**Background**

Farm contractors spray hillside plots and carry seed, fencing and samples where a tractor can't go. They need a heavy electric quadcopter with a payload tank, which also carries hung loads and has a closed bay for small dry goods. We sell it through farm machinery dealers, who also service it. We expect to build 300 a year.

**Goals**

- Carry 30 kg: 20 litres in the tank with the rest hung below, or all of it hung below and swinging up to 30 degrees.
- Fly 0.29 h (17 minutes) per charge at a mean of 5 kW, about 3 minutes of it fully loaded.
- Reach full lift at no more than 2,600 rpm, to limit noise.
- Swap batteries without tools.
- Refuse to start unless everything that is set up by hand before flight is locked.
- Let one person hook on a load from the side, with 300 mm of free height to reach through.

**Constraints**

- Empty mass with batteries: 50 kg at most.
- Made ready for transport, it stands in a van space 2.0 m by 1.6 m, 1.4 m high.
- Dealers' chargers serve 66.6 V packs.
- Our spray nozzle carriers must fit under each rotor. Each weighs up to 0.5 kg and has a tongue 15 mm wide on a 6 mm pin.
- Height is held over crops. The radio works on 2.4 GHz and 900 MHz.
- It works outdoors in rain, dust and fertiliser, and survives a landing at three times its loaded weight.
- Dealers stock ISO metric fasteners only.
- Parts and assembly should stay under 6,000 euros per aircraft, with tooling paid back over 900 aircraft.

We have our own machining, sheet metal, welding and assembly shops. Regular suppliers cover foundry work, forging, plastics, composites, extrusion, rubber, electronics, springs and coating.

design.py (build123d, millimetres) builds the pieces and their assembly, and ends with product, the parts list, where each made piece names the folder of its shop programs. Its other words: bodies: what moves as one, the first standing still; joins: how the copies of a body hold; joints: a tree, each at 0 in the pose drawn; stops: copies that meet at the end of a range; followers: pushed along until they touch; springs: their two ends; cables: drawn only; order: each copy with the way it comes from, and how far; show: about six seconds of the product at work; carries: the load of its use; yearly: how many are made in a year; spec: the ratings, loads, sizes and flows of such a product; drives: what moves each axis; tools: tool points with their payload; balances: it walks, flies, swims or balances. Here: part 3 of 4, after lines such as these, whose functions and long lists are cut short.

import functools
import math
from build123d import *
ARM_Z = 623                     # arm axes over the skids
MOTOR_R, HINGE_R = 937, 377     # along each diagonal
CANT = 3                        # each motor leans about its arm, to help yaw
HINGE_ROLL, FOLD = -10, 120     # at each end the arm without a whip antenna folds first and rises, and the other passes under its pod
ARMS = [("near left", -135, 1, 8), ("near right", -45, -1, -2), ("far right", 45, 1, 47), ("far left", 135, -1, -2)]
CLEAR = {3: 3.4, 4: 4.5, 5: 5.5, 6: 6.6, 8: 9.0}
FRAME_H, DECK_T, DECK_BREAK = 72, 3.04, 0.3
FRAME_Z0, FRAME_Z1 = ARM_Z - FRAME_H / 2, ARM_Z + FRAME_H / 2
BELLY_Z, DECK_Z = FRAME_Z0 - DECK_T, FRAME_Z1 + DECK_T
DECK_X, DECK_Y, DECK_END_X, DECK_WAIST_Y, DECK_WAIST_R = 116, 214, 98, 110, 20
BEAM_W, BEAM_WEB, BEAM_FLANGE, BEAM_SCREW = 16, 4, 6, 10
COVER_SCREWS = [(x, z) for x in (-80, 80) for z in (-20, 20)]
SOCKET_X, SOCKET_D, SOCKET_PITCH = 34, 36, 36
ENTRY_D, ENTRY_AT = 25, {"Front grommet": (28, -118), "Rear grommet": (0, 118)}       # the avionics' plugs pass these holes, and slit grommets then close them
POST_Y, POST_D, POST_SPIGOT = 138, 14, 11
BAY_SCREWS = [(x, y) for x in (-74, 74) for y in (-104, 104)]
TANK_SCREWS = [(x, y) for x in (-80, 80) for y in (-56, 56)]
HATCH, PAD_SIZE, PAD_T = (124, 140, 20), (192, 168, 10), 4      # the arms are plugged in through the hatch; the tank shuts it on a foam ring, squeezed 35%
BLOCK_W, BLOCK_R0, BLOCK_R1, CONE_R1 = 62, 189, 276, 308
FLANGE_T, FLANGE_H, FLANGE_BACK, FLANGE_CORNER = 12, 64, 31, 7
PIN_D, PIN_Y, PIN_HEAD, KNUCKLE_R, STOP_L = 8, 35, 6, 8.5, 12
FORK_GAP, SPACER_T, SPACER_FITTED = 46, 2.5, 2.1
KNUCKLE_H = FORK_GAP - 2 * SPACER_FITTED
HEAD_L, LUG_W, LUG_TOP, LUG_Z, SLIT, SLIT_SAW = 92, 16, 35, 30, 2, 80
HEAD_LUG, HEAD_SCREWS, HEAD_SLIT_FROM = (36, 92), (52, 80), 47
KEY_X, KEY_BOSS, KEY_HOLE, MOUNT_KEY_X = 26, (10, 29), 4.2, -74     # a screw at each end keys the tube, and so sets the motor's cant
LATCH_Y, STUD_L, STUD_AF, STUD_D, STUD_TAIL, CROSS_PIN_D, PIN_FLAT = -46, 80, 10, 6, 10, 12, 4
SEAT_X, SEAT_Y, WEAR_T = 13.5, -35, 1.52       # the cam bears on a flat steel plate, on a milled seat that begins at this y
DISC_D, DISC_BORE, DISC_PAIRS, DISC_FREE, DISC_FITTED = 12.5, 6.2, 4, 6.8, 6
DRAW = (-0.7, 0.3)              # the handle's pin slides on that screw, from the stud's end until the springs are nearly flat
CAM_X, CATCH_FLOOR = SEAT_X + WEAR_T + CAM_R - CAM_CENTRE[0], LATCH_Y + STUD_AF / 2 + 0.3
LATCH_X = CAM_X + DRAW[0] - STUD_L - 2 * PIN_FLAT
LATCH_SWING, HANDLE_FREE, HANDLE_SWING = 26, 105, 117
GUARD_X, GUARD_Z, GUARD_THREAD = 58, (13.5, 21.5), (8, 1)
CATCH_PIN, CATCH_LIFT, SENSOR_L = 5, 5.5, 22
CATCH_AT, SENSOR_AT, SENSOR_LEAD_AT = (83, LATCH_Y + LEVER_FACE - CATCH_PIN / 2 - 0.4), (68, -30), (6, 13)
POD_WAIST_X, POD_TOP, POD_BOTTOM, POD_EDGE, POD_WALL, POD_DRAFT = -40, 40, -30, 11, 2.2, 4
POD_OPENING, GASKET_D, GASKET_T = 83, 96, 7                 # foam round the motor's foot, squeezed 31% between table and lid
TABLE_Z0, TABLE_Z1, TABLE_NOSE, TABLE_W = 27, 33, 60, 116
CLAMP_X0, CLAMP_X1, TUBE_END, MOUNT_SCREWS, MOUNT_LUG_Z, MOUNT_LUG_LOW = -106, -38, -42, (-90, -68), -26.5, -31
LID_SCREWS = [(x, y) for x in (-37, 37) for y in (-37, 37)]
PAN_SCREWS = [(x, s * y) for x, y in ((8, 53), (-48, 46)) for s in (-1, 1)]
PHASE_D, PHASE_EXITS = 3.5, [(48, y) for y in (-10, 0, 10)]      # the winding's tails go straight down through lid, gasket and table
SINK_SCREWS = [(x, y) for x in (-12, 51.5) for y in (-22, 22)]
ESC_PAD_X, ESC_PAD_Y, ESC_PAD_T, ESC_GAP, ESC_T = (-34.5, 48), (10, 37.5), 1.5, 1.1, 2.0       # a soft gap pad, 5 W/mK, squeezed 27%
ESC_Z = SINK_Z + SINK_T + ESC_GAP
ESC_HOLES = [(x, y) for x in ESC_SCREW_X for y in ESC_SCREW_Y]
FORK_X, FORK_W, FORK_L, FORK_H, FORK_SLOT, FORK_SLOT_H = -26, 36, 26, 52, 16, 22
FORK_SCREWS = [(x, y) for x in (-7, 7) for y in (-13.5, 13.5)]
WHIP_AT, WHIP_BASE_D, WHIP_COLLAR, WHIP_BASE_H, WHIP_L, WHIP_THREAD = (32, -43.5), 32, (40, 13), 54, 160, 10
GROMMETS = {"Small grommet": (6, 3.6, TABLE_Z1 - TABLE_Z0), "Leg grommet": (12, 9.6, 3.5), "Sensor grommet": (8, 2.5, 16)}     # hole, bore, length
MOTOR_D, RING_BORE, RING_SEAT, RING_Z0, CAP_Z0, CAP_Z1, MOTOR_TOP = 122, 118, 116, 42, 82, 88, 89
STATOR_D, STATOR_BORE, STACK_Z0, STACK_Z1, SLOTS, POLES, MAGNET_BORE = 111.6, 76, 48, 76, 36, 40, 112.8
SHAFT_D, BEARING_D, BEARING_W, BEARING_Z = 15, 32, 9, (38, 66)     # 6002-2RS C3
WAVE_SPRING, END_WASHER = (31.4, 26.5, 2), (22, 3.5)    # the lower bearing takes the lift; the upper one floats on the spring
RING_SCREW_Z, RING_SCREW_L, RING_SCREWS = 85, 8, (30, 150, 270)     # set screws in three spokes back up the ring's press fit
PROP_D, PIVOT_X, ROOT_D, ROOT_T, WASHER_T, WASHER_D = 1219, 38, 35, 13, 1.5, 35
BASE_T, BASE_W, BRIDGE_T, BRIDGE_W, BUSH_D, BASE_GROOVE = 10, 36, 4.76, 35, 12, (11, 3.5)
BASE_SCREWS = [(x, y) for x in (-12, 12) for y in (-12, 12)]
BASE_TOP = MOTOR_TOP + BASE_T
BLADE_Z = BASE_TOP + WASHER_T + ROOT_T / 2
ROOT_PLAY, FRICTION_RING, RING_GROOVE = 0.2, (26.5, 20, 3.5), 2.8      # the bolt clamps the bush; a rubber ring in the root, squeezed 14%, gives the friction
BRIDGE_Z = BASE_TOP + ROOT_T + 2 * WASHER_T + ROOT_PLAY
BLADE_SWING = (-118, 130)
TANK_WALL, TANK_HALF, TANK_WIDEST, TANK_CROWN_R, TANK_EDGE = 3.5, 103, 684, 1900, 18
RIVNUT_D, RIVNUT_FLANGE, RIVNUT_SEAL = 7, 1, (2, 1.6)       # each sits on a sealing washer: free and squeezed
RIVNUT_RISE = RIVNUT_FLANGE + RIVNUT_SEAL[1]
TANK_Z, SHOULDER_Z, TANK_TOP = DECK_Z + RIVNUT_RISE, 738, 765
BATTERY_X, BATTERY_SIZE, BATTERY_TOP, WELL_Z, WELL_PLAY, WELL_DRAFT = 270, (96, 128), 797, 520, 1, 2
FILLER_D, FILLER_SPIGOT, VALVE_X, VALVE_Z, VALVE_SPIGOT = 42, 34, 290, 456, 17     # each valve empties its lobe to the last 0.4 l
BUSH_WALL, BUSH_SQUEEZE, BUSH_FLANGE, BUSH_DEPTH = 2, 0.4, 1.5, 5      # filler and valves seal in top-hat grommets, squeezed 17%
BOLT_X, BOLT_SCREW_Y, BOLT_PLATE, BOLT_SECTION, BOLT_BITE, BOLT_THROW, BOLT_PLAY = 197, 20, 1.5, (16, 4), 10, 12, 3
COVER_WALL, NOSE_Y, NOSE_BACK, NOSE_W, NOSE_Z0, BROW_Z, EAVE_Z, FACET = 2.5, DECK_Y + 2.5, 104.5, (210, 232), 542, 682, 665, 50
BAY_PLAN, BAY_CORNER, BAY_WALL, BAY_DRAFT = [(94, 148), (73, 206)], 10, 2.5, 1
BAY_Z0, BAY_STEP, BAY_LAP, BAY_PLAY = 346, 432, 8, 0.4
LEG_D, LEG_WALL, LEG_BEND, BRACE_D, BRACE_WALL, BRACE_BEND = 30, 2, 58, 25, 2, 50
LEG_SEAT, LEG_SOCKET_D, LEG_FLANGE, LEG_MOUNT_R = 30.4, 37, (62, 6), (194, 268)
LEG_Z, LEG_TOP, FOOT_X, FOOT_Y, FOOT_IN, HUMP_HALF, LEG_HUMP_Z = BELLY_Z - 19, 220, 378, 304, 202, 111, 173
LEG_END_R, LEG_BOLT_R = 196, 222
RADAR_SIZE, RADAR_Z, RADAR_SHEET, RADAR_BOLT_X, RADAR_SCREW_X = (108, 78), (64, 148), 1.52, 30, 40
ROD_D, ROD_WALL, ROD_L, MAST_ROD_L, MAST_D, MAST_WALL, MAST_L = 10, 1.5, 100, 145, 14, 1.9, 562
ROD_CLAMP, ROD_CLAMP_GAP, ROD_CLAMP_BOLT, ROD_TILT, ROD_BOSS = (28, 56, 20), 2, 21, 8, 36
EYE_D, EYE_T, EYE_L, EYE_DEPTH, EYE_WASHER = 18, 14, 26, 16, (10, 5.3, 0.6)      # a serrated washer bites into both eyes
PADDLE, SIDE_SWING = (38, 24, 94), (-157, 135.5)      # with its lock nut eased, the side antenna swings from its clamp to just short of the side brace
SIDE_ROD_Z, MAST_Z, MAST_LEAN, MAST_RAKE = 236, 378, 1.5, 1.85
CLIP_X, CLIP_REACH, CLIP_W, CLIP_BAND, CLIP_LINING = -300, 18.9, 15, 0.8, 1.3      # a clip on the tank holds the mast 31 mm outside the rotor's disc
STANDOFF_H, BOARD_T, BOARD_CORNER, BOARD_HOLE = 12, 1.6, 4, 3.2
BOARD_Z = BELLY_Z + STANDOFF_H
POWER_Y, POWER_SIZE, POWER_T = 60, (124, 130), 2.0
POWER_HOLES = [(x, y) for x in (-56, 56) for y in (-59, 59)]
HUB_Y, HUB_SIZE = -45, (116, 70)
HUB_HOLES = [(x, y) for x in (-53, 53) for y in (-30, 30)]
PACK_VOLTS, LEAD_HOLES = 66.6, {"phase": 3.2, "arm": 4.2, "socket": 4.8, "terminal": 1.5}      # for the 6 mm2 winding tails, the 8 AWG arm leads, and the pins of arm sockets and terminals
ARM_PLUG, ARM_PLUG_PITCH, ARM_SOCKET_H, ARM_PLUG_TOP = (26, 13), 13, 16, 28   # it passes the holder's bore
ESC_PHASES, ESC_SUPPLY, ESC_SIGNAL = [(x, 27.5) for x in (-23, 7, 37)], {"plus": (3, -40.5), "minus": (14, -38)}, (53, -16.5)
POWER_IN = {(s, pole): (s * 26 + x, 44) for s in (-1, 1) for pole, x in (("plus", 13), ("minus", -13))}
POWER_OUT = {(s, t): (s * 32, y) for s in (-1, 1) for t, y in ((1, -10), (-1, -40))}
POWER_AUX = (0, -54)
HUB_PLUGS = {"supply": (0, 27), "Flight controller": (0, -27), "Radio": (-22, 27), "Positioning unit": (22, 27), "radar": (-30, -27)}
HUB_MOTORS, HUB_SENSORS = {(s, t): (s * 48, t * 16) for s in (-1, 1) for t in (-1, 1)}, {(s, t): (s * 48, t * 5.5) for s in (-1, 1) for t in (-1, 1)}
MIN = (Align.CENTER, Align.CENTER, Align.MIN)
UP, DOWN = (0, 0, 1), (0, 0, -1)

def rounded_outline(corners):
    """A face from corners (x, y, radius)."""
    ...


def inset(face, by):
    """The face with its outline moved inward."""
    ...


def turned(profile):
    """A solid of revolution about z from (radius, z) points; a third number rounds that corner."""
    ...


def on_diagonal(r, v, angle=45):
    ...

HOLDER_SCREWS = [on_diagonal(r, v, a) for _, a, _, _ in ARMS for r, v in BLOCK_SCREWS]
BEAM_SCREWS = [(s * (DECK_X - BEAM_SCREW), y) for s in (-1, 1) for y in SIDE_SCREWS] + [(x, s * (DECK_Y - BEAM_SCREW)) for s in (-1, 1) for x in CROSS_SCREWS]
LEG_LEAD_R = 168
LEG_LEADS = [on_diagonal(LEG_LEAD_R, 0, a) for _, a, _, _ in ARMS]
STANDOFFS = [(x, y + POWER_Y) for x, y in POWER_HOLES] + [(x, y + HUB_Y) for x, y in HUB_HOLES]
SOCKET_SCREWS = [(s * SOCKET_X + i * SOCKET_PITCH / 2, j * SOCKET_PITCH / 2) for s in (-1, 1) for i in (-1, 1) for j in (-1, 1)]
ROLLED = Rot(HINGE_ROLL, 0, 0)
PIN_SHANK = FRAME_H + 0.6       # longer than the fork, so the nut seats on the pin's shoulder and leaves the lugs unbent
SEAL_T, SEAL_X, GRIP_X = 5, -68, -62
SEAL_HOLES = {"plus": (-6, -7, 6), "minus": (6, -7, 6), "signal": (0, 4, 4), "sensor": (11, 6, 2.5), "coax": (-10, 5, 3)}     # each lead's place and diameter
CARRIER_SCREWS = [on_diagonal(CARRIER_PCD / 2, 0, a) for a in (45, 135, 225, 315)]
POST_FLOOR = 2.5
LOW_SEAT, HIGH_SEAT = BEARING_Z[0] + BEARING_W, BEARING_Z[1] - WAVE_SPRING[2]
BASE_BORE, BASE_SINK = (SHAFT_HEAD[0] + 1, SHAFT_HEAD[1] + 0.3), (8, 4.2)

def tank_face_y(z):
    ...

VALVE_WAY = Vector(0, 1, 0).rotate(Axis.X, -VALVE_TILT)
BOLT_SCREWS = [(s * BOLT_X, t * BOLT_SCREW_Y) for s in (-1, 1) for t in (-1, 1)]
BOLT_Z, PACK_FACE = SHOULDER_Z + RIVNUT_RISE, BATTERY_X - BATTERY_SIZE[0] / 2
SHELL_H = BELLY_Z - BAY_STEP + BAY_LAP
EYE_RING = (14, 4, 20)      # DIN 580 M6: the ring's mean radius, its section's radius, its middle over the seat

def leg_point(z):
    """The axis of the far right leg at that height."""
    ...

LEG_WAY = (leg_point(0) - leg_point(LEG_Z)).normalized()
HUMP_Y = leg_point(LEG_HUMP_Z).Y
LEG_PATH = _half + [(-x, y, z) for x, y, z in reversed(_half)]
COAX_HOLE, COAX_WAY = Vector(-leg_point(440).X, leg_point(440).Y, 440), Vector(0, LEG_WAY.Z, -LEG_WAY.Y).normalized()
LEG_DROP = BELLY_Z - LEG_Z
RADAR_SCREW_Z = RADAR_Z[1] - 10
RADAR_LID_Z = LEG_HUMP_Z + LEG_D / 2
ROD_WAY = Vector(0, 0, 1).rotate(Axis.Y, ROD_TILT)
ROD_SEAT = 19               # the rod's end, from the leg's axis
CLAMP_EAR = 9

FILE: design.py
def webbing(points):
    """A strap along points (x, y, z, the direction of its width in plan)."""
    spine = Edge.make_spline([Vector(p[:3]) for p in points], parameters=list(range(len(points))))
    sections = []
    for k in range(4 * (len(points) - 1) + 1):
        i, f = min(k // 4, len(points) - 2), k / 4 - min(k // 4, len(points) - 2)
        at = spine.geom_adaptor().Value(k / 4)
        along = Vector(spine.geom_adaptor().DN(k / 4, 1)).normalized()
        across = Vector(1, 0, 0).rotate(Axis.Z, points[i][3] + (points[i + 1][3] - points[i][3]) * f)
        sections.append(Wire.make_rect(*STRAP, Plane(Vector(at), x_dir=across - along * across.dot(along), z_dir=along)))
    return Solid.make_loft(sections, ruled=True)


STRAP, HOOK_R = (22, 2), 3.5
HOOK_Z = BAY_Z0 - EYE_RING[2] - 2 * EYE_RING[0] + EYE_RING[1] + HOOK_R
LOOP_Z = HOOK_Z - EYE_RING[0]
SLING = [[(1, -POST_Y, LOOP_Z - 5.5, 0), (-28, -140, 250, 70), (-32, -150, 175, 60), (-5, -150, 105, 30), (17, -150, 55, 50), (-5, -140, 14, 90), (-85, -132, 4, 90), (-180, -140, 5, 90), (-280, -150, 4, 90)],
         [(-12, -POST_Y + 3, LOOP_Z - 16, 30), (-46, -122, 246, 30), (-70, -112, 185, 60), (-59, -104, 86, 20), (-34, -106, 32, 60), (-40, -108, 5, 90), (-110, -100, 4, 90)]]


def make_sling_ring():
    with BuildPart() as p:
        Torus(EYE_RING[0], HOOK_R, rotation=(90, 0, 0))
    return p.part


def make_front_sling():    # bought cargo sling, two legs on a sewn loop
    with BuildPart() as p:
        with Locations((0, -POST_Y, HOOK_Z)):
            with BuildPart(mode=Mode.PRIVATE) as loop:
                with BuildSketch(Plane.XY):
                    with Locations((EYE_RING[0], 0)):
                        Circle(HOOK_R + 2.5)
                        Circle(HOOK_R, mode=Mode.SUBTRACT)
                revolve(axis=Axis.Y, revolution_arc=60)
            add(Rot(0, 60, 0) * loop.part)
        for leg in SLING:
            add(webbing(leg))
        with Locations((0, -POST_Y, HOOK_Z)):
            Torus(EYE_RING[0], HOOK_R + 0.05, rotation=(90, 0, 0), mode=Mode.SUBTRACT)
    return p.part


ANCHOR = Pos(0, 0, BELLY_Z) * Rot(0, 0, 135) * Pos(LEG_BOLT_R, -LEG_SOCKET_D / 2, -LEG_DROP) * Rot(90, 0, 0)
TETHER = [(*tuple((ANCHOR * Pos(0, -24, 1)).position), 135), (-137, 180, 460, 150), (-122, 186, 345, 170), (-122, 180, 232, 170), (-168, 170, 152, 130), (-231, 150, 73, 100), (-300, 128, 22, 90), (-360, 118, 6, 90)]


def make_rear_sling():     # bought, with its anchor plate and buckle
    with BuildPart() as p:
        with BuildSketch(Plane(ANCHOR)):
            with Locations((0, -11)):
                RectangleRounded(24, 40, 5)
            Circle(CLEAR[4] / 2, mode=Mode.SUBTRACT)
        extrude(amount=2)
        add(webbing(TETHER))
        with Locations((-123, 182, 265)):
            Box(30, 12, 36)
    return p.part


# ---------------------------------------------------------------- other bought parts
SOCKET_OUT, SOCKET_BORE, SOCKET_IN, SOCKET_FLANGE, SOCKET_PINS, SOCKET_THREAD = 14, 30, 16, 2.5, 15, 1.5      # two 8 mm contacts
SOCKET_MOUTH, PLUG_L, PLUG_COLLAR, RING_L = BEAM_WEB + SOCKET_OUT, 34, 3, 9


def keyed_nose(play):
    with BuildSketch() as s:
        Circle(SOCKET_BORE / 2 - play)
        with Locations((0, SOCKET_BORE / 2)):
            Rectangle(5 + 2 * play, 6 + 2 * play, mode=Mode.SUBTRACT)
    return s.face()


def make_battery_socket():     # its flange's face on z = 0
    with BuildPart() as p:
        with BuildSketch():
            RectangleRounded(SOCKET_PITCH + 8, SOCKET_PITCH + 8, 4)
            with GridLocations(SOCKET_PITCH, SOCKET_PITCH, 2, 2):
                Circle(CLEAR[3] / 2, mode=Mode.SUBTRACT)
        extrude(amount=-SOCKET_FLANGE)
        with Locations((0, 0, -SOCKET_IN)):
            Cylinder(SOCKET_D / 2, SOCKET_IN + SOCKET_MOUTH, align=MIN)
        extrude(Plane.XY.offset(-8) * keyed_nose(0), SOCKET_MOUTH + 8, mode=Mode.SUBTRACT)
    return p.part


def make_battery_plug():
    r, top = SOCKET_BORE / 2, SOCKET_MOUTH + PLUG_L
    with BuildPart() as p:
        extrude(Plane.XY.offset(-7) * keyed_nose(0.1), SOCKET_MOUTH + 7)
        add(turned([(0, SOCKET_MOUTH), (r + 2, SOCKET_MOUTH), (r + 2, SOCKET_MOUTH + PLUG_COLLAR), (r, SOCKET_MOUTH + PLUG_COLLAR), (r, top, 4), (0, top)]))
        with BuildSketch(Plane.XZ):
            with Locations((0, top - 11)):
                SlotCenterToCenter(SOCKET_PINS, 13)
        extrude(amount=-26)
    return p.part


def make_plug_ring():      # it screws the plug's collar to the socket
    r, seat = SOCKET_D / 2, SOCKET_MOUTH + PLUG_COLLAR
    with BuildPart() as p:
        add(turned([(r, SOCKET_MOUTH - RING_L), (r + 4, SOCKET_MOUTH - RING_L), (r + 4, seat + 3), (SOCKET_BORE / 2 + 0.2, seat + 3), (SOCKET_BORE / 2 + 0.2, seat), (r, seat)]))
        with PolarLocations(r + 6, 12):
            Cylinder(3, 2 * (seat + 3), mode=Mode.SUBTRACT)
    return p.part


def arm_plug_outline():
    """Its minus side is pointed, so that it goes in one way only."""
    w, d = (v / 2 for v in ARM_PLUG)
    return rounded_outline([(-w, -d, 1), (w - 4, -d, 1), (w, 4 - d, 1), (w, d - 4, 1), (w - 4, d, 1), (-w, d, 1)])


def make_arm_socket():     # it stands on z = 0, with its pins through the board
    with BuildPart() as p:
        extrude(inset(arm_plug_outline(), -1.5), ARM_SOCKET_H)
        extrude(Plane.XY.offset(3) * arm_plug_outline(), ARM_SOCKET_H, mode=Mode.SUBTRACT)
        with GridLocations(ARM_PLUG_PITCH, 0.1, 2, 1):
            Cylinder(LEAD_HOLES["socket"] / 2 - 0.1, POWER_T + 1.5, align=(Align.CENTER, Align.CENTER, Align.MAX))
    return p.part


def make_arm_plug():
    with BuildPart() as p:
        extrude(Plane.XY.offset(3) * arm_plug_outline(), ARM_PLUG_TOP - 3)
    return p.part


MODULE_PAD = (56, 40, 2)
MODULES = {"Flight controller": ((0, -174), (72, 48, 18)), "Radio": ((-40, 162), (66, 46, 22)), "Positioning unit": ((40, 162), (60, 44, 16))}


def module(name, fins):
    size = MODULES[name][1]
    with BuildPart() as p:
        with BuildSketch():
            RectangleRounded(*size[:2], 4)
        extrude(amount=size[2])
        with Locations((0, 0, size[2])), GridLocations(6, 0.1, fins, 1):
            Box(3, size[1] - 12, 6, mode=Mode.SUBTRACT)
    return p.part


def make_flight_controller():
    return module("Flight controller", 10)


def make_radio():
    return module("Radio", 9)


def make_positioning_unit():
    return module("Positioning unit", 2)


def make_module_pad():
    with BuildPart() as p:
        with BuildSketch():
            RectangleRounded(*MODULE_PAD[:2], 4)
        extrude(amount=MODULE_PAD[2])
    return p.part


def make_grommet(name):    # its flange stands on z = 0
    seat, bore, length = GROMMETS[name]
    return turned([(bore / 2, 1), (seat / 2 + 1.2, 1), (seat / 2 + 1.2, 0), (seat / 2 + 0.1, 0), (seat / 2 + 0.1, -length), (bore / 2, -length)])


# What passes each of the upper deck's holes: place and diameter
ENTRIES = {"Front grommet": {"Flight controller": (0, 0, 6)},
           "Rear grommet": {lead: (*on_diagonal(7, 0, 60 * k), d) for k, (lead, d) in enumerate((("Positioning unit", 4), ("Radio", 4), ("far right", 3), ("near left", 3), ("mast", 3), ("side", 3)))}}


def make_entry_grommet(name):      # bought; its flange stands on z = 0
    r = ENTRY_D / 2 + 0.3
    with BuildPart() as p:
        add(turned([(0, 2), (r + 2, 2), (r + 2, 0), (r, 0), (r, -DECK_T - 1), (0, -DECK_T - 1)]))
        for x, y, d in ENTRIES[name].values():
            with Locations((x, y)):
                Cylinder(d / 2 - 0.1, 12, mode=Mode.SUBTRACT)
    return p.part


def make_arm_sensor():
    with BuildPart() as p:
        Cylinder(GUARD_THREAD[0] / 2, SENSOR_L, align=MIN)
    return p.part


HEADS = {"ISO4762": {4: (7, 4, 3), 5: (8.5, 5, 4), 6: (10, 6, 5)}, "ISO7380": {3: (5.7, 1.65, 2), 4: (7.6, 2.2, 2.5), 5: (9.5, 2.75, 3), 6: (10.5, 3.3, 4), 8: (14, 4.4, 5)}, "ISO10642": {5: (11.2, 3.1, 3)}}     # across, high, key


def make_screw(standard, d, length):
    across, high, key = HEADS[standard][d]
    r, R, tip = d / 2, across / 2, 0.12 * d
    head = {"ISO4762": [(r, 0), (R, 0), (R, 0.9 * high), (0.9 * R, high), (0, high)], "ISO10642": [(r, -high), (R, 0), (0, 0)],
            "ISO7380": [(r, 0), (R, 0), (R, 0.15 * high), (0.9 * R, 0.4 * high), (0.68 * R, 0.76 * high), (0.41 * R, high), (0, high)]}[standard]
    with BuildPart() as p:
        add(turned([(0, -length), (r - tip, -length), (r, tip - length), *head]))
        with BuildSketch(Plane.XY.offset(head[-1][1])):
            RegularPolygon(key / 2, 6, major_radius=False)
        extrude(amount=-0.55 * high, mode=Mode.SUBTRACT)
    return p.part


def make_set_screw():      # its top face on z = 0
    with BuildPart() as p:
        add(turned([(0, -RING_SCREW_L), (1.15, -RING_SCREW_L), (1.5, 0.35 - RING_SCREW_L), (1.5, 0), (0, 0)]))
        with BuildSketch():
            RegularPolygon(0.75, 6, major_radius=False)
        extrude(amount=-2, mode=Mode.SUBTRACT)
    return p.part


def make_nut(d, across, high, collar=0.0):
    with BuildPart() as p:
        with BuildSketch():
            RegularPolygon(across / 2, 6, major_radius=False)
        extrude(amount=high)
        if collar:
            Cylinder(0.46 * across, high + collar, align=MIN)
        Cylinder(d / 2, high + collar, align=MIN, mode=Mode.SUBTRACT)
    return p.part


def make_clinch_nut(d, across, high, shank):
    return turned([(d / 2, high), (across / 2, high), (across / 2, 0), (shank / 2, 0), (shank / 2, -0.9), (d / 2, -0.9)])


# ================================================================ places, joints and the order of assembly
places, bodies, joins, joints, stops, springs, followers, drives, cables = {}, {"frame": []}, [], [], [], [], [], [], []
FLIP, ALONG_X, FACING_Y = Rot(180, 0, 0), Rot(0, 90, 0), Rot(90, 0, 0)      # z turned down, to +x, to -y
SIDES, WASHER_M6 = (-1, 1), (12, 6.4, 1.6)


def put(piece, where, body="frame"):
    places.setdefault(piece, []).append(where)
    copy = f"{piece}-{len(places[piece])}"
    bodies.setdefault(body, []).append(copy)
    return copy


def spot(frame, *p):
    return [round(v, 3) for v in (frame * Pos(*p)).position]


def way(frame, *v):
    return [round(c, 6) for c in ((frame * Pos(*v)).position - frame.position).normalized()]


def step(copies, direction=None, travel=40):
    return {"put": copies if isinstance(copies, list) else [copies], **({"from": list(direction), "travel": travel} if direction else {})}


def by_path(copies, *moves):
    return {"put": copies, "path": [[c * length for c in direction] for direction, length in moves]}


def screws(piece, frames, body="frame", travel=40):
    """A step for screws, or nuts, that all come in along the z of their frames."""
    return step([put(piece, f, body) for f in frames], way(frames[0], *UP), travel)


def group(name, steps, direction, travel):
    return [{"group": name, "steps": steps}, step("@" + name, direction, travel)]


def grommet(piece, frame, wall, body="frame"):
    copy = put(piece, frame, body)
    joins.append([copy, wall, "press"])
    return step(copy, way(frame, *UP), 20 if piece == "Sensor grommet" else 10)


def hinge(name, on, frame, span=None, **more):
    joints.append({"name": name, "type": "hinge", "on": on, "moves": name, "at": spot(frame, 0, 0, 0), "axis": way(frame, *UP), **({"range": list(span)} if span else {}), **more})


def slide(name, on, frame, span, **more):
    hinge(name, on, frame, span, type="slide", **more)


def at(x, y, z):
    return Pos(x, y, z)


def arm_frames(direction, hand):
    """The arm's axis, the holder, the joint's face as the head lies on it, and the pod."""
    axis = Pos(0, 0, ARM_Z) * Rot(0, 0, direction)
    holder = axis * Pos(HINGE_R, 0, 0) * (FLIP if hand < 0 else Pos())
    return axis, holder, holder * ROLLED, axis * Pos(MOTOR_R, 0, 0) * Rot(-hand * CANT, 0, 0)


def build_gear():
    rear, front = put("Leg loop", Pos()), put("Leg loop", Rot(0, 0, 180))
    braces = [put("Side brace", Rot(0, 0, a)) for a in (0, 180)]
    joins.extend([b, loop, "weld"] for b in braces for loop in (rear, front))       # TIG
    steps = [step(rear), step(braces, (0, -1, 0)), step(front, (0, -1, 0))]
    mouth = Plane(COAX_HOLE + COAX_WAY * LEG_D / 2, z_dir=COAX_WAY).location
    steps += [grommet("Leg grommet", mouth, rear), grommet("Leg grommet", Rot(0, 0, 180) * mouth, front), grommet("Leg grommet", at(0, HUMP_Y, LEG_HUMP_Z - LEG_D / 2) * FLIP, rear)]
    for name, direction, _, _ in ARMS:
        frame = Pos(0, 0, BELLY_Z) * Rot(0, 0, direction)
        bolt = frame * Pos(LEG_BOLT_R, 0, -LEG_DROP) * FACING_Y
        steps.append(step(put("Leg mount", frame), way(frame, -1, 0, 0), 76))
        if name == "far left":
            steps.append(step(put("Rear sling", Pos()), way(bolt, *UP), 5))
        steps += [screws("Leg bolt", [bolt * Pos(0, 0, LEG_SOCKET_D / 2 + 2 * (name == "far left"))], travel=50), screws("Lock nut", [bolt * FLIP * Pos(0, 0, LEG_SOCKET_D / 2)], travel=12)]
    hump = Pos(0, HUMP_Y, 0)
    steps += [step(put("Radar bracket", hump * at(0, 0, RADAR_LID_Z)), UP, 70),
              screws("Radar bolt", [hump * at(s * RADAR_BOLT_X, 0, RADAR_LID_Z + RADAR_SHEET) for s in SIDES], travel=45),
              step([put("Crush sleeve", hump * at(s * RADAR_BOLT_X, 0, LEG_HUMP_Z - LEG_D / 2)) for s in SIDES], DOWN, 35),
              screws("Lock nut", [hump * at(s * RADAR_BOLT_X, 0, LEG_HUMP_Z - LEG_D / 2) * FLIP for s in SIDES], travel=15),
              step(put("Radar", hump), DOWN, 30)]
    steps += [screws("Screw M4x8, nylon patch", [hump * Rot(0, 0, a) * at(s * RADAR_SCREW_X, -RADAR_SIZE[1] / 2 - RADAR_SHEET, RADAR_SCREW_Z) * FACING_Y for s in SIDES]) for a in (0, 180)]
    return steps

def build_frame():
    lower = put("Lower deck", at(0, 0, BELLY_Z))
    nuts = [put("Clinch nut M4", at(x, y, FRAME_Z0)) for x, y in BAY_SCREWS] + [put("Clinch nut M6", at(0, POST_Y, FRAME_Z0))]
    standoffs = [put("Standoff", at(x, y, BELLY_Z)) for x, y in STANDOFFS]
    joins.extend([c, lower, "press"] for c in nuts + standoffs)
    steps = group("lower deck", [step(lower), step(nuts, UP), step(standoffs, DOWN), *(grommet("Leg grommet", at(x, y, FRAME_Z0), lower) for x, y in LEG_LEADS)], UP, 60)
    steps.append(step([put("Arm holder", arm_frames(direction, hand)[1]) for _, direction, hand, _ in ARMS], UP, 90))
    steps.append(screws("Leg mount screw, thread lock", [at(x, y, BELLY_Z - LEG_FLANGE[1]) * FLIP for x, y in HOLDER_SCREWS], travel=18))
    steps.append(step([put("Side beam", Rot(0, 0, a) * at(0, -DECK_X, ARM_Z)) for a in (90, 270)] + [put("Cross beam", at(0, -DECK_Y, ARM_Z))], UP, 90))
    tail = [step(put("Cross beam", Rot(0, 0, 180) * at(0, -DECK_Y, ARM_Z))), step([put("Battery socket", socket(s)) for s in SIDES], (0, -1, 0)),
            screws("Screw M3x6, nylon patch", [at(x, DECK_Y - BEAM_WEB - SOCKET_FLANGE, ARM_Z + z) * FACING_Y for x, z in SOCKET_SCREWS])]
    steps += group("tail beam", tail, UP, 90)
    steps += [screws("Screw M4x8, nylon patch", [at(x, y, BELLY_Z) * FLIP for x, y in BEAM_SCREWS], travel=15),
              *group("power board", build_power_board(), UP, 90), step(put("Signal hub", HUB), UP, 90),
              screws("Screw M3x6, nylon patch", [POWER * at(x, y, POWER_T) for x, y in POWER_HOLES] + [HUB * at(x, y, BOARD_T) for x, y in HUB_HOLES])]
    upper = put("Upper deck", at(0, 0, FRAME_Z1))
    steps += [step(upper, UP), screws("Deck screw, thread lock", [at(x, y, DECK_Z) for x, y in HOLDER_SCREWS]), screws("Screw M4x8, nylon patch", [at(x, y, DECK_Z) for x, y in BEAM_SCREWS])]
    steps += [step(put("Sling post", at(0, -POST_Y, BAY_Z0)), DOWN, 90), step(put("Tray washer", at(0, -POST_Y, DECK_Z)), UP),
              screws("Tray screw, nylon patch", [at(0, -POST_Y, DECK_Z + WASHER_M6[2])], travel=20)]
    pads = [put("Tank pad", at(0, 0, (DECK_Z + TANK_Z - PAD_T) / 2))] + [put("Module pad", at(*xy, DECK_Z)) for xy, _ in MODULES.values()]
    units = [put(name, at(*xy, DECK_Z + MODULE_PAD[2])) for name, (xy, _) in MODULES.items()]
    joins.extend([[pad, upper, "glue"] for pad in pads] + [[unit, pad, "glue"] for unit, pad in zip(units, pads[1:])])      # self-adhesive
    return steps + [step(pads, UP), step(units, UP)]


def build_power_board():
    power, sockets = put("Power board", POWER), [put("Arm socket", POWER * at(x, y, POWER_T)) for x, y in POWER_OUT.values()]
    joins.extend([s, power, "solder"] for s in sockets)
    return [step(power), step(sockets, UP, 10)]


def plug_in():
    """Through the hatch, before the tank shuts it."""
    plugs = [put("Arm plug", POWER * at(x, y, POWER_T)) for x, y in POWER_OUT.values()]
    joins.extend([plug, f"Arm socket-{k + 1}", "press"] for k, plug in enumerate(plugs))      # its contacts' springs hold it
    return [step(plugs, UP, 80), *(grommet(name, at(x, y, DECK_Z), "Upper deck-1") for name, (x, y) in ENTRY_AT.items())]


def socket(side):
    return at(side * SOCKET_X, DECK_Y - BEAM_WEB, ARM_Z) * Rot(0, 0, 180) * FACING_Y


POWER, HUB = at(0, POWER_Y, BOARD_Z), at(0, HUB_Y, BOARD_Z)
CLIP_SEAT = at(CLIP_X, TANK_HALF, TANK_WIDEST) * Rot(0, -MAST_LEAN, 0) * Rot(-90, 0, 0)


def build_tank():
    tank, bush = put("Tank", Pos()), put("Filler grommet", at(0, 0, TANK_TOP))
    neck, cap = (put(piece, at(0, 0, TANK_TOP + BUSH_FLANGE)) for piece in ("Filler neck", "Filler cap"))
    joins.extend([[bush, tank, "press"], [neck, bush, "press"]])
    steps = [step(tank), step(bush, UP, 10), step([neck, cap], UP, 20)]
    for seats in ([at(x, y, TANK_Z) * FLIP for x, y in TANK_SCREWS], [at(x, y, SHOULDER_Z) for x, y in BOLT_SCREWS], [CLIP_SEAT]):
        steps += [screws("Sealing washer", [f * at(0, 0, (RIVNUT_SEAL[1] - RIVNUT_SEAL[0]) / 2) for f in seats], travel=10), screws("Rivet nut", [f * at(0, 0, RIVNUT_SEAL[1]) for f in seats], travel=25)]
        joins.extend([nut, tank, "crimp"] for nut in steps[-1]["put"])
    for s, side in zip(SIDES, ("left", "right")):
        wall = Plane((s * VALVE_X, tank_face_y(VALVE_Z), VALVE_Z), x_dir=(1, 0, 0), z_dir=VALVE_WAY).location
        steps.append(grommet("Valve grommet", wall, tank))
        seat = wall * at(0, 0, BUSH_FLANGE)
        valve = put("Drain valve", seat)
        joins.append([valve, steps[-1]["put"][0], "press"])
        plug = put("Drain valve plug", seat, side + " valve")
        hinge(side + " valve", "frame", seat * at(0, 0, 17) * FACING_Y, (0, 90), holds_by=[valve, plug])
        lock = Rot(0, 0, 90 - 90 * s) * at(BOLT_X, 0, BOLT_Z)
        case, bolt = put("Battery latch", lock), put("Battery bolt", lock, side + " bolt")
        slide(side + " bolt", "frame", lock * at(0, 0, BOLT_PLATE) * Rot(0, -90, 0), (0, BOLT_THROW), holds_by=[case, bolt])
        steps += [step([valve, plug], tuple(VALVE_WAY), 15), step([case, bolt], UP)]
    steps.append(screws("Tank screw, nylon patch", [at(x, y, BOLT_Z + BOLT_PLATE) for x, y in BOLT_SCREWS]))
    return group("tank", steps, UP, 300) + [screws("Tank screw, nylon patch", [at(x, y, FRAME_Z1) * FLIP for x, y in TANK_SCREWS], travel=20)]


def build_covers():
    steps = []
    for piece, a in (("Nose cover", 0), ("Tail cover", 180)):
        end = Rot(0, 0, a)
        steps += [step(put(piece, end), way(end, 0, -1, 0), 120), screws("Screw M3x6, nylon patch", [end * at(x, -NOSE_Y, ARM_Z + z) * FACING_Y for x, z in COVER_SCREWS], travel=15)]
    steps += [step(put("Bay shell", at(0, 0, BELLY_Z - SHELL_H)), DOWN, 245),
              screws("Screw M4x8, nylon patch", [at(x, y, BELLY_Z - BAY_WALL) * FLIP for x, y in BAY_SCREWS], travel=15),
              step(put("Bay post", at(0, POST_Y, BAY_Z0)), DOWN, 170), step(put("Bay tray", at(0, 0, BAY_STEP)), DOWN, 110),
              step([put("Eye bolt", at(0, -POST_Y, BAY_Z0) * FLIP), put("Sling ring", at(0, -POST_Y, HOOK_Z)), put("Front sling", Pos())], DOWN, 20),
              step(put("Tray washer", at(0, POST_Y, BAY_Z0) * FLIP), DOWN), screws("Tray screw, nylon patch", [at(0, POST_Y, BAY_Z0 - WASHER_M6[2]) * FLIP], travel=20)]
    joins.append(["Sling ring-1", "Eye bolt-1", "linked"])
    return steps


def build_batteries():
    packs = [put("Battery", Rot(0, 0, a) * at(BATTERY_X, 0, WELL_Z)) for a in (180, 0)]
    joins.extend([pack, "Tank-1", "rests"] for pack in packs)      # the bolts stop them from lifting
    drawn = {f"Battery bolt-{k + 1}": [-s * BOLT_THROW, 0, 0] for k, s in enumerate(SIDES)}
    return [{**step(packs, UP, 240), "aside": drawn}, *(step([put(piece, socket(s)) for piece in ("Battery plug", "Plug ring")], (0, 1, 0), 30) for s in SIDES)]


def build_motor(name, pod, hub, arm, rotor):
    carrier, stator = put("Stator carrier", pod, arm), put("Stator", pod, arm)
    cap, ring, magnets, shaft = (put(piece, hub, rotor) for piece in ("Rotor cap", "Rotor ring", "Magnet ring", "Motor shaft"))
    lower, upper = ([put("Bearing outer ring", pod * at(0, 0, z), arm), put("Bearing inner ring", pod * at(0, 0, z), rotor)] for z in BEARING_Z)
    joins.extend([[stator, carrier, "glue"], [ring, cap, "press"], [magnets, ring, "glue"], [shaft, cap, "press"], [lower[0], carrier, "press"], [lower[1], shaft, "press"], [upper[1], shaft, "press"]])
    up, down, foot = way(pod, *UP), way(pod, *DOWN), pod * at(0, 0, BEARING_Z[0]) * FLIP
    set_screws = [screws("Ring screw, thread lock", [hub * Rot(0, 0, a) * at(MOTOR_D / 2 - 0.2, 0, RING_SCREW_Z) * ALONG_X], rotor, 12) for a in RING_SCREWS]
    bell = [step(cap), step(shaft, up, 60), step(ring, down, 10), *set_screws, step(magnets, down, 40)]
    drives.append({"joint": rotor, "by": [carrier, ring], "rated": 12, "peak": 22, "speed": 15600})
    # The shaft finds the upper bearing before the magnets reach the stator; a tube backs the lower inner ring while it is pressed home
    return [step(carrier), step(stator, up), step(lower, down, 20), step(put("Bearing spacer", pod * at(0, 0, LOW_SEAT), rotor), up), step(put("Wave spring", pod * at(0, 0, HIGH_SEAT), arm), up),
            step(upper, up, 20), *group(name + " bell", bell, up, 50), step(put("End washer", foot, rotor), down), screws("Motor screw, thread lock", [foot * at(0, 0, END_WASHER[1])], rotor)]


def build_propeller(name, hub, hand, rotor):
    up = way(hub, *UP)
    steps = [step(put("Clamp base", hub * at(0, 0, MOTOR_TOP), rotor), up), screws("Screw M4x12, thread lock", [hub * at(x, y, BASE_TOP - BASE_SINK[1]) for x, y in BASE_SCREWS], rotor)]
    pivots = [hub * Rot(0, 0, a) * at(PIVOT_X, 0, 0) for a in (0, 180)]
    for pivot, letter in zip(pivots, "ab"):
        body = f"{name} blade {letter}"
        bush = put("Blade bush", pivot * at(0, 0, BASE_TOP), rotor)
        under, over = (put("Friction washer", pivot * at(0, 0, z), rotor) for z in (BASE_TOP, BRIDGE_Z - WASHER_T))
        core, skin = (put(f"{'Clockwise' if hand > 0 else 'Anticlockwise'} {part}", pivot * at(0, 0, BLADE_Z), body) for part in ("spar", "blade"))
        joins.append([skin, core, "overmould"])
        ring = put("Friction ring", pivot * at(0, 0, BLADE_Z + (ROOT_T - RING_GROOVE + ROOT_PLAY / 2 - FRICTION_RING[2]) / 2), body)
        hinge(body, rotor, pivot * at(0, 0, BLADE_Z) * (FLIP if hand > 0 else Pos()), BLADE_SWING, holds_by=[ring, over])
        steps += [step(bush, up), step(under, up), *group(body, [step(core), step(skin, up)], up, 40), step(ring, up), step(over, up)]
    return steps + [step(put("Clamp bridge", hub * at(0, 0, BRIDGE_Z), rotor), up), screws("Blade bolt, thread lock", [p * at(0, 0, BRIDGE_Z + BRIDGE_T) for p in pivots], rotor)]


def build_pan(pod, hand, arm):
    """The pan with the controller on its heat sink. The leads are soldered in before the board is screwed down, and are long enough for the pan to hang beside the mount."""
    up, down, floor = way(pod, *UP), way(pod, *DOWN), POD_BOTTOM + POD_WALL
    steps = [step(put("Pod pan", pod, arm)), step(put("Nozzle fork", pod * at(FORK_X, 0, POD_BOTTOM), arm), down), screws("Screw M3x8, nylon patch", [pod * at(FORK_X + x, y, floor) for x, y in FORK_SCREWS], arm)]
    if hand > 0:
        steps += [step(put("Whip antenna", pod * at(*WHIP_AT, POD_BOTTOM), arm), down), screws("Antenna nut", [pod * at(*WHIP_AT, floor)], arm)]
    sink, pad = put("Heat sink", pod, arm), put("Thermal pad", pod * at(0, 0, ESC_Z - (ESC_GAP + ESC_PAD_T) / 2), arm)
    joins.append([pad, sink, "glue"])      # self-adhesive
    return steps + [step(sink, up, 70), screws("Screw M3x8, nylon patch", [pod * at(x, y, POD_BOTTOM) * FLIP for x, y in SINK_SCREWS], arm),
                    step(pad, up, 60), step(put("Motor controller", pod * at(0, 0, ESC_Z), arm), up, 60),
                    screws("Screw M3x6, nylon patch", [pod * at(x, y, ESC_Z + ESC_T) for x, y in ESC_HOLES], arm)]


def stowed(name, direction, hand, blades, outward):
    """The rotor turned and its blades laid together along the arm, pointing out (1) or in (-1)."""
    turn = (direction - 90 * outward - blades + 180) % 360 - 180
    return {name + " rotor": -hand * turn, name + " blade a": -hand * 86, name + " blade b": hand * 86}


def unlatched(name):
    return {name + " catch": CATCH_LIFT, name + " handle": HANDLE_FREE, name + " latch": LATCH_SWING}


def before_folding(name, direction, hand, blades):
    """The upper arm folds with its blades inward; the lower follows it with its blades outward."""
    other = next(a for a in ARMS if a[0] != name and a[0].split()[0] == name.split()[0])
    ready = {**unlatched(name), **stowed(name, direction, hand, blades, hand), **stowed(*other, -hand)}
    return {**ready, **unlatched(other[0]), other[0] + " arm": FOLD} if hand > 0 else ready


def build_arm(name, direction, hand, blades):
    axis, seat, joint, pod = arm_frames(direction, hand)
    arm, rotor, latch, draw, lever, catch = (f"{name} {part}" for part in ("arm", "rotor", "latch", "draw", "handle", "catch"))
    hub = pod * Rot(0, 0, blades - direction)
    holder = f"Arm holder-{[a[0] for a in ARMS].index(name) + 1}"
    up, down, out = way(pod, *UP), way(pod, *DOWN), way(axis, 1, 0, 0)
    head, pipe, mount = put("Arm head", joint, arm), put("Arm tube", seat * at(FLANGE_T, 0, 0), arm), put("Motor mount", pod, arm)
    grip = put("Cable clamp", pod * Plane.YZ.offset(GRIP_X).location, arm)
    joins.extend([[head, pipe, "clamp"], [mount, pipe, "clamp"], [grip, pipe, "press"]])
    steps = [step(head), step(pipe, out, 90), screws("Screw M4x8, nylon patch", [joint * at(KEY_X, KEY_BOSS[1], 0) * Rot(-90, 0, 0)], arm, 15), step(grip, out, 20)]
    steps += [screws("Clamp screw, nylon patch", [joint * at(x, -LUG_W / 2, s * LUG_Z) * FACING_Y for x in HEAD_SCREWS for s in SIDES], arm, 20), step(mount, out, 70),
              screws("Key screw, thread lock", [pod * at(MOUNT_KEY_X, 0, TABLE_Z1)], arm, 20),
              screws("Clamp screw, nylon patch", [pod * at(x, -LUG_W / 2, MOUNT_LUG_Z) * FACING_Y for x in MOUNT_SCREWS], arm, 20),
              *(grommet("Small grommet", pod * at(x, y, TABLE_Z0) * FLIP, mount, arm) for x, y in PHASE_EXITS),
              step(put("Pod gasket", pod * at(0, 0, (TABLE_Z1 + POD_TOP - POD_WALL - GASKET_T) / 2), arm), up), step(put("Pod lid", pod, arm), up, 50),
              screws("Screw M3x12, nylon patch", [pod * at(x, y, POD_TOP) for x, y in LID_SCREWS], arm)]
    steps += group(name + " motor", build_motor(name, pod, hub, arm, rotor), up, 30) + [screws("Motor screw, thread lock", [pod * at(x, y, TABLE_Z0) * FLIP for x, y in CARRIER_SCREWS], arm)]
    steps += group(name + " pan", build_pan(pod, hand, arm), down, 70) + [screws("Screw M3x8, nylon patch", [pod * at(x, y, TABLE_Z0 - POST_FLOOR) * FLIP for x, y in PAN_SCREWS], arm, 70)]
    plate, guard = put("Wear plate", joint * Plane.YZ.offset(SEAT_X).location, arm), way(joint, *UP)
    catch_seat = joint * at(*CATCH_AT, GUARD_Z[1])
    catch_body, catch_pin = put("Safety catch", catch_seat, arm), put("Safety catch pin", catch_seat, catch)
    joins.append([plate, head, "glue"])
    steps += [step(plate, out), step([catch_body, catch_pin], guard, 20), step(put("Arm sensor", joint * at(*SENSOR_AT, GUARD_Z[0]), arm), guard, 15),
              screws("Sensor nut", [joint * at(*SENSOR_AT, GUARD_Z[1])], arm, 20), grommet("Sensor grommet", joint * at(*SENSOR_LEAD_AT, FLANGE_H / 2), head, arm)]

    # The arm comes wired. Its plugs go through the holder into the frame, and the slit seal goes round the leads and in after them.
    seal = put("Cable seal", joint * Plane.YZ.offset(SEAL_X).location)
    joins.append([seal, holder, "press"])
    pin = axis * at(HINGE_R, 0, 0) * ROLLED * at(0, hand * PIN_Y, 0)       # always from above
    spacers = [put("Hinge spacer", pin * at(0, 0, s * (KNUCKLE_H + SPACER_FITTED) / 2 - SPACER_T / 2)) for s in SIDES]
    foot = pin * at(0, 0, FRAME_H / 2 - PIN_SHANK) * FLIP
    steps = [step(seal, out, 80), *group(arm, steps, out, 40), step(spacers, way(joint, 0, 1, 0), 25), step(put("Hinge pin", pin * at(0, 0, FRAME_H / 2)), way(pin, *UP), 80),
             step(put("Washer M6", foot), way(foot, *UP)), screws("Hinge nut", [foot * at(0, 0, WASHER_M6[2])])]
    swing, cam, aside = joint * at(LATCH_X, LATCH_Y, 0), joint * at(CAM_X, LATCH_Y, 0), way(joint, 0, -1, 0)
    stud, handle, cam_pin = put("Latch stud", swing * at(PIN_FLAT, 0, 0) * ALONG_X, latch), put("Latch handle", cam, lever), put("Handle pin", cam, draw)
    spring, screw = (put(piece, cam * at(x, 0, 0) * ALONG_X, latch) for piece, x in (("Latch spring", PIN_FLAT), ("Latch screw, nylon patch", PIN_FLAT + DISC_FITTED)))
    lifted = {"aside": {catch_pin: [CATCH_LIFT * c for c in guard]}}
    steps += [step(put("Latch pin", swing, latch), guard, 35), by_path([stud], (out, STUD_TAIL + 3), (aside, 40), (UP, 200)),
              {"group": lever, "steps": [step(handle), step(cam_pin, guard, 30)]}, {**by_path(["@" + lever], (out, 1), (aside, 45), (UP, 200)), **lifted},
              by_path([spring], (aside, 30), (UP, 200)), by_path([screw], (out, 26), (aside, 30), (UP, 200))]
    springs.append({"copy": spring, "from": [draw, spot(cam, PIN_FLAT, 0, 0)], "to": [latch, spot(cam, PIN_FLAT + DISC_FITTED, 0, 0)]})
    followers.append({"joint": draw, "between": [handle, plate], "toward": -1})
    unlocked = {catch: CATCH_LIFT, lever: HANDLE_FREE}
    hinge(arm, "frame", joint * at(0, PIN_Y, 0), (0, FOLD), holds_by=[spacers[0], head], after=before_folding(name, direction, hand, blades))
    hinge(latch, "frame", swing * FLIP, (0, LATCH_SWING), holds_by=[handle, plate], after=unlocked)
    slide(draw, latch, cam * ALONG_X, DRAW)
    hinge(lever, draw, cam * FLIP, (0, HANDLE_SWING), holds_by=[handle, catch_pin], after={catch: CATCH_LIFT})
    slide(catch, arm, catch_seat, (0, CATCH_LIFT), holds_by=[catch_body, catch_pin])
    hinge(rotor, arm, pod * at(0, 0, MOTOR_TOP) * (FLIP if hand > 0 else Pos()))
    stops.extend([{"joint": arm, "at": a, "between": [head, holder]} for a in (0, FOLD)] + [{"joint": lever, "at": 0, "between": [handle, head]}, {"joint": draw, "at": DRAW[0], "between": [cam_pin, stud]}])
    return steps, build_propeller(name, hub, hand, rotor)


def square_to(v, axis):
    return (Vector(v) - axis * Vector(v).dot(axis)).normalized()


def rod_frames(point, leg, toward, swivel, onward):
    """The clamp on a leg, and the two eyes of the swivel at the end of its rod."""
    clamp = Plane(point, x_dir=leg, z_dir=square_to(toward, leg)).location
    rod = Vector(way(clamp, *ROD_WAY))
    middle, axis = point + rod * (ROD_SEAT + ROD_L + EYE_L - EYE_DEPTH), square_to(swivel, rod)
    return clamp, Plane(middle, x_dir=-rod, z_dir=axis).location, Plane(middle - axis * (EYE_T + EYE_WASHER[2]), x_dir=square_to(onward or rod, axis), z_dir=axis).location


def mirrored(v, x, y):
    return Vector(x * v.X, y * v.Y, v.Z)


MAST_WAY, MAST_TOWARD = Vector(UP).rotate(Axis.Y, -MAST_LEAN).rotate(Axis.X, MAST_RAKE), (-0.2, -1, 0)
RODS = {"side": rod_frames(mirrored(leg_point(SIDE_ROD_Z), 1, -1), mirrored(LEG_WAY, 1, -1), (1, -0.15, 0), UP, None),
        "mast": rod_frames(mirrored(leg_point(MAST_Z), -1, 1), -mirrored(LEG_WAY, -1, 1), MAST_TOWARD, MAST_WAY.cross(Vector(MAST_TOWARD)), MAST_WAY)}
ROD_BODIES = {"side": "side antenna", "mast": "frame"}      # the mast is fixed by its clip
MAST_FOOT, MAST_LAP = EYE_L + 1, 25
PADDLE_AT = {"side": EYE_L - EYE_DEPTH + ROD_L - 12, "mast": MAST_FOOT + MAST_L - MAST_LAP + MAST_ROD_L - 12}


def build_rod(name, loop):
    clamp, first, second = RODS[name]
    base, cap = put("Rod clamp", clamp), put("Clamp cap", clamp * FLIP)
    outer = ROD_BODIES[name]
    halves = ((first, "frame"), (second, outer))
    eyes = [put("Rod eye", f, body) for f, body in halves]
    rods = [put("Rod", f * at(EYE_L - EYE_DEPTH, 0, 0) * ALONG_X, body) for f, body in halves]
    washer = put("Swivel washer", second * at(0, 0, EYE_T / 2))
    paddle = put("Paddle antenna", second * at(PADDLE_AT[name], 0, 0) * ALONG_X * Rot(0, 0, 90 * (name == "side")), outer)
    if name == "side":
        hinge(outer, "frame", second, SIDE_SWING, holds_by=[washer, eyes[1]])
    on, back = way(second, 1, 0, 0), way(first, -1, 0, 0)
    chain = [eyes[1], rods[1]]
    if name == "mast":
        chain += [put("Mast tube", second * at(MAST_FOOT, 0, 0) * ALONG_X), put("Mast rod", second * at(MAST_FOOT + MAST_L - MAST_LAP, 0, 0) * ALONG_X)]
    chain.append(paddle)
    joins.extend([[base, loop, "clamp"], [cap, loop, "clamp"], [rods[0], base, "glue"], [rods[0], eyes[0], "glue"]] + [[a, b, "glue"] for a, b in zip(chain, chain[1:])])
    if name == "mast":      # the clip is slipped on before the top rod goes in
        chain.insert(3, put("Mast clip", CLIP_SEAT * at(0, 0, RIVNUT_RISE)))
        joins.append([chain[3], chain[2], "clamp"])
    ear, clear = ROD_CLAMP_GAP / 2 + CLAMP_EAR, (0, -1 if name == "side" else 1, 0)
    return [*group(name + " clamp", [step(base), step(rods[0], back, 25), step(eyes[0], back, 25)], way(clamp, *UP), 20), step(cap, way(clamp, *DOWN), 20),
            by_path([put("Screw M4x20, nylon patch", clamp * FLIP * at(0, s * ROD_CLAMP_BOLT, ear)) for s in SIDES], (way(clamp, *DOWN), 70), (clear, 300)),
            step(washer, way(second, *DOWN), 10),
            *group(name + " antenna", [step(chain[0])] + [step(c, on, 300) for c in chain[1:]], way(second, *DOWN), 10),
            screws("Swivel screw", [second * at(0, 0, -EYE_T / 2) * FLIP]), by_path([put("Swivel nut", first * at(0, 0, EYE_T / 2))], (way(first, *UP), 70), (clear, 300))]


order = build_gear() + build_frame()
built = [build_arm(*arm) for arm in ARMS]
order += [s for steps, _ in built for s in steps] + plug_in() + build_tank() + build_covers() + build_rod("side", "Leg loop-2") + build_rod("mast", "Leg loop-1") + [screws("Tank screw, nylon patch", [CLIP_SEAT * at(0, 0, RIVNUT_RISE + 2 * CLIP_BAND)])]
order += [s for _, steps in built for s in steps] + build_batteries()

# ================================================================ cables
# Supply: two 18-cell packs in parallel, 66.6 V (75.6 full), each through its own fuse, power switch, anti-spark plug and 6 AWG leads to the power board's 250 A terminals:
#   135 A in loaded hover, 390 A for seconds at full thrust.
# Motors: power board -> keyed plug -> a pair of 8 AWG leads in each arm -> motor controller (47 A lasting, 110 A peak from the supply) -> three 6 mm2 winding tails (75 A, 140 A) -> stator.
#   No brakes or encoders: the controllers read the back voltage. Each reads its current on a shunt, holds it to 140 A, trips at 180 A and reports it to the flight controller.
# 12 V: power board, fuse -> signal hub's two 1 A converters -> flight controller and positioning unit (0.6 A); radio, radar and the four arm sensors (0.8 A).
# Signals: flight controller -> signal hub -> throttle and telemetry lead in each arm; arm sensors -> signal hub -> flight controller; radio -> coaxial leads -> four antennas.
# Stop: there is no button. The remote stops the motors and keeps them off without its key, a latch that is not shut keeps them from starting, and the packs' switches isolate the aircraft.
# The packs' leads end in booted ring lugs, M8 for plus and M10 for minus, the thin leads in keyed plugs; a braided sleeve holds each arm's leads together across the hinge.
# Lugs, thin plugs, sleeves and ties are not drawn
WORLD = Pos()


def via(frame, point, heading, body="frame"):
    return [body, spot(frame, *point), way(frame, *heading)]


def cable(d, colour, *through):
    cables.append({"d": d, "finish": colour + " rubber", "through": list(through)})


def backward(points):
    return [[body, p, [-c for c in heading]] for body, p, heading in reversed(points)]


BUNDLE = {"plus": (-3.1, 0), "minus": (3.1, 0), "signal": (0, 4.2), "coax": (0, -3.6)}
COIL_X, COIL_R, COIL_PITCH, COIL_TURNS = 84, 11, 104, 3.5      # the bundle lies in the tube as a loose coil, which gives 70 mm as the arm folds


def along_arm(arm, lead):
    """From the frame through the holder, its seal and the hinge, coiled along the tube, through the clamp into the pod."""
    name, direction, hand, _ = arm
    _, _, joint, pod = arm_frames(direction, hand)
    y, z, _ = SEAL_HOLES[lead]
    out, body, count = (1, 0, 0), name + " arm", round(4 * COIL_TURNS)
    points = [via(joint, (x, y, z), out) for x in (BLOCK_R0 - HINGE_R - 6, SEAL_X - 4, SEAL_X + SEAL_T + 4)] + [via(joint, (FLANGE_T + 20, y, z), out, body)]
    for k in range(count + 1):
        turn, twist = 90 * k - 90, (hand < 0) * 180 * k / count
        place = Vector(COIL_X + k * COIL_PITCH / 4, COIL_R, 0).rotate(Axis.X, turn) + Vector(0, *BUNDLE[lead]).rotate(Axis.X, twist)
        points.append(via(joint, tuple(place), tuple(Vector(COIL_PITCH, 0, 2 * math.pi * COIL_R * (0 < k < count)).rotate(Axis.X, turn)), body))
    return points + [via(pod, (x, y, z), out, body) for x in (GRIP_X - 4, GRIP_X + SEAL_T + 4)]


def up_the_leg(sx, sy, start_z, offset):
    """Inside a leg from that height, round its top bend, out of its mount and up through the lower deck."""
    corner, rise = mirrored(leg_point(LEG_Z), sx, sy), -mirrored(LEG_WAY, sx, sy)
    inward, lift = Vector(-sx, -sy, 0).normalized(), Vector(0, 0, offset)
    reach = LEG_BEND * math.tan(math.radians(rise.get_angle(inward)) / 2)
    outer = square_to(UP, rise) * offset
    points = [(mirrored(leg_point(start_z), sx, sy) + outer, rise), (corner - rise * reach + outer, rise), (corner + inward * reach + lift, inward), (-inward * (LEG_END_R - 6) + Vector(0, 0, LEG_Z) + lift, inward),
              (-inward * LEG_LEAD_R + Vector(0, 0, FRAME_Z0), Vector(UP))]
    return [via(WORLD, tuple(p), tuple(h)) for p, h in points]


def to_module(name, x, lead=None):
    """Up through the upper deck's grommet and into the module's inner face."""
    (mx, my), size = MODULES[name]
    s = 1 if my > 0 else -1
    entry = "Rear grommet" if s > 0 else "Front grommet"
    (ex, ey), (u, v, _) = ENTRY_AT[entry], ENTRIES[entry][lead or name]
    return [*(via(WORLD, (ex + u, ey + v, z), UP) for z in (FRAME_Z1 - 3, DECK_Z + 2)), via(WORLD, (mx + x, my - s * size[1] / 2, DECK_Z + 13), (0, s, 0))]


def sensor_lead(joint, body):
    """Over the head, down through its flange and once round the other leads, which gives it slack for the fold."""
    y, z, _ = SEAL_HOLES["sensor"]
    points = [via(joint, (*SENSOR_AT, GUARD_Z[0] + SENSOR_L), UP, body), via(joint, (54, -24, 46), (-1, 0.6, 0), body), via(joint, (18, 5, 44), (-1, 0.7, 0), body),
              *(via(joint, (*SENSOR_LEAD_AT, v), DOWN, body) for v in (FLANGE_H / 2 + 1, 14))]
    points += [via(joint, tuple(Vector(-8 - 10 * k, 17, 0).rotate(Axis.X, -15 - 80 * k)), tuple(Vector(-10, 0, -24).rotate(Axis.X, -15 - 80 * k))) for k in range(5)]
    return points + [via(joint, (x, y, z), (-1, 0, 0)) for x in (SEAL_X + SEAL_T + 1, SEAL_X - 4, BLOCK_R0 - HINGE_R - 6)]


for arm in ARMS:
    name, direction, hand, _ = arm
    sx, sy = (1 if v > 0 else -1 for v in on_diagonal(1, 0, direction))
    _, _, joint, pod = arm_frames(direction, hand)
    esc, body = pod * at(0, 0, ESC_Z + ESC_T), name + " arm"
    for pole, colour, side in (("plus", "red", -1), ("minus", "black", 1)):
        (x, y), (u, v), top = POWER_OUT[sx, sy], ESC_SUPPLY[pole], POWER_T + ARM_PLUG_TOP
        x += side * ARM_PLUG_PITCH / 2
        past_screw = [via(WORLD, (sx * 58 + side * 4, -66, 638), (sx * 0.6, -1, -0.1))] * (sy < 0)
        cable(6, colour, via(POWER, (x, y, top), UP), via(POWER, (x + sx * 8, y + sy * 18, top + 19), (sx * 0.45, sy, 0)), *past_screw, *along_arm(arm, pole),
              via(pod, (-32, side * 6 - 2, 2), (1, -0.25, 0.5), body), via(pod, (u - 13, v + 15, 8), (0.8, -0.9, 0), body), via(esc, (u, v, 0), DOWN, body))
    x, y = HUB_MOTORS[sx, sy]
    cable(4, "grey", via(HUB, (x, y, BOARD_T), UP), via(HUB, (x + sx * 8, y + sy * 14, BOARD_T + 26), (sx * 0.5, sy, 0)), *along_arm(arm, "signal"),
          via(pod, (-20, 4, 16), (1, 0, 0.1), body), via(pod, (ESC_SIGNAL[0] - 15, ESC_SIGNAL[1] - 2, 4), (1, 0, -0.3), body), via(esc, (*ESC_SIGNAL, 0), DOWN, body))
    for (x, y), (u, v) in zip(PHASE_EXITS, ESC_PHASES):
        cable(PHASE_D, "black", via(pod, (x, y, STACK_Z0 - 4), DOWN, body), via(pod, (x, y, TABLE_Z0 - 2), DOWN, body),
              via(pod, ((x + u) / 2, (y + v) / 2, 5), (u - x, v - y, -16), body), via(esc, (u, v, 0), DOWN, body))
    x, y = HUB_SENSORS[sx, sy]
    cable(2.5, "black", *sensor_lead(joint, body), via(HUB, (x + sx * 12, y + sy * 14, BOARD_T + 34), (-sx * 0.6, -sy, 0)), via(HUB, (x, y, BOARD_T), DOWN))
    if hand > 0:
        inside = [via(WORLD, (-14, -40, 650), (0.1, 1, 0)), via(WORLD, (-8, 96, 642), (0, 1, 0))] if sy < 0 else [via(WORLD, (24, 126, 640), (-1, 0, 0))]
        cable(3, "black", via(pod, (*WHIP_AT, POD_BOTTOM + 9), UP, body), via(pod, (12, -28, 19), (-1, 0.6, 0), body), *backward(along_arm(arm, "coax")), *inside, *to_module("Radio", 20 + 4 * sy, name))

# Both sockets and both plugs have plus on the same side of the key, toward +x, so either pack fits either socket; the left pack's pair takes half a turn on its way
for s in SIDES:
    for pole, colour, side in (("plus", "red", -1), ("minus", "black", 1)):
        x, y = POWER_IN[s, pole]
        pin, lay = s * SOCKET_X - side * SOCKET_PINS / 2, side * 5
        midway = (205, 140, 724 + lay) if s > 0 else (-205 - lay, 140 + lay / 2, 724)
        cable(8, "black", via(WORLD, (s * (PACK_FACE - 4), 50, BATTERY_TOP - 33 + lay), (0, 1, 0)), via(WORLD, midway, (-s * 0.45, 0.7, -0.5)),
              via(WORLD, (s * 100, 238, 694 + s * lay), (-s, 0.3, 0)), via(WORLD, (pin, DECK_Y + SOCKET_OUT + PLUG_L - 11, ARM_Z + 26), DOWN))
        cable(8, colour, via(WORLD, (pin, DECK_Y - BEAM_WEB - SOCKET_IN, ARM_Z), (0, -1, 0)), via(POWER, (x, y + 30, POWER_T + 32), (0, -1, 0)), via(POWER, (x, y, POWER_T), DOWN))
cable(4, "red", via(POWER, (*POWER_AUX, POWER_T), UP), via(WORLD, (0, -6, BOARD_Z + 24), (0, -1, 0)), via(HUB, (*HUB_PLUGS["supply"], BOARD_T), DOWN))
cable(6, "grey", via(HUB, (*HUB_PLUGS["Flight controller"], BOARD_T), UP), *to_module("Flight controller", 0))
for name, x in (("Radio", 28), ("Positioning unit", -20)):
    px, py = HUB_PLUGS[name]
    cable(4, "grey", via(HUB, (px, py, BOARD_T), UP), via(WORLD, (px / 5, 14, 640), (0, 1, 0)), via(WORLD, (px / 5 + 4, 98, 640), (0, 1, 0)), *to_module(name, x))

def down_the_loop():
    """The radar's lead inside the far loop, from the hump to the right leg."""
    corners, points = [Vector(c) for c in reversed(LEG_PATH[1:6])], []
    for a, b, c in zip(corners, corners[1:], corners[2:]):
        u, v = (b - a).normalized(), (c - b).normalized()
        reach = LEG_BEND * math.tan(math.radians(u.get_angle(v)) / 2)
        points += [via(WORLD, tuple(b - u * reach), tuple(u)), via(WORLD, tuple(b + v * reach), tuple(v))]
    return points


cable(4, "black", via(WORLD, (0, HUMP_Y, RADAR_Z[1]), UP), via(WORLD, (0, HUMP_Y, LEG_HUMP_Z - 12), UP), via(WORLD, (RADAR_BOLT_X, HUMP_Y + 7, LEG_HUMP_Z + 3), (1, 0, 0)), *down_the_loop(), *up_the_leg(1, 1, 450, 7),
      via(WORLD, (96, 96, 608), (-0.6, -1, 0)), via(WORLD, (70, -30, 610), (0, -1, 0)), via(WORLD, (10, -92, 620), (-1, 0.1, 0)), via(HUB, (*HUB_PLUGS["radar"], BOARD_T), DOWN))
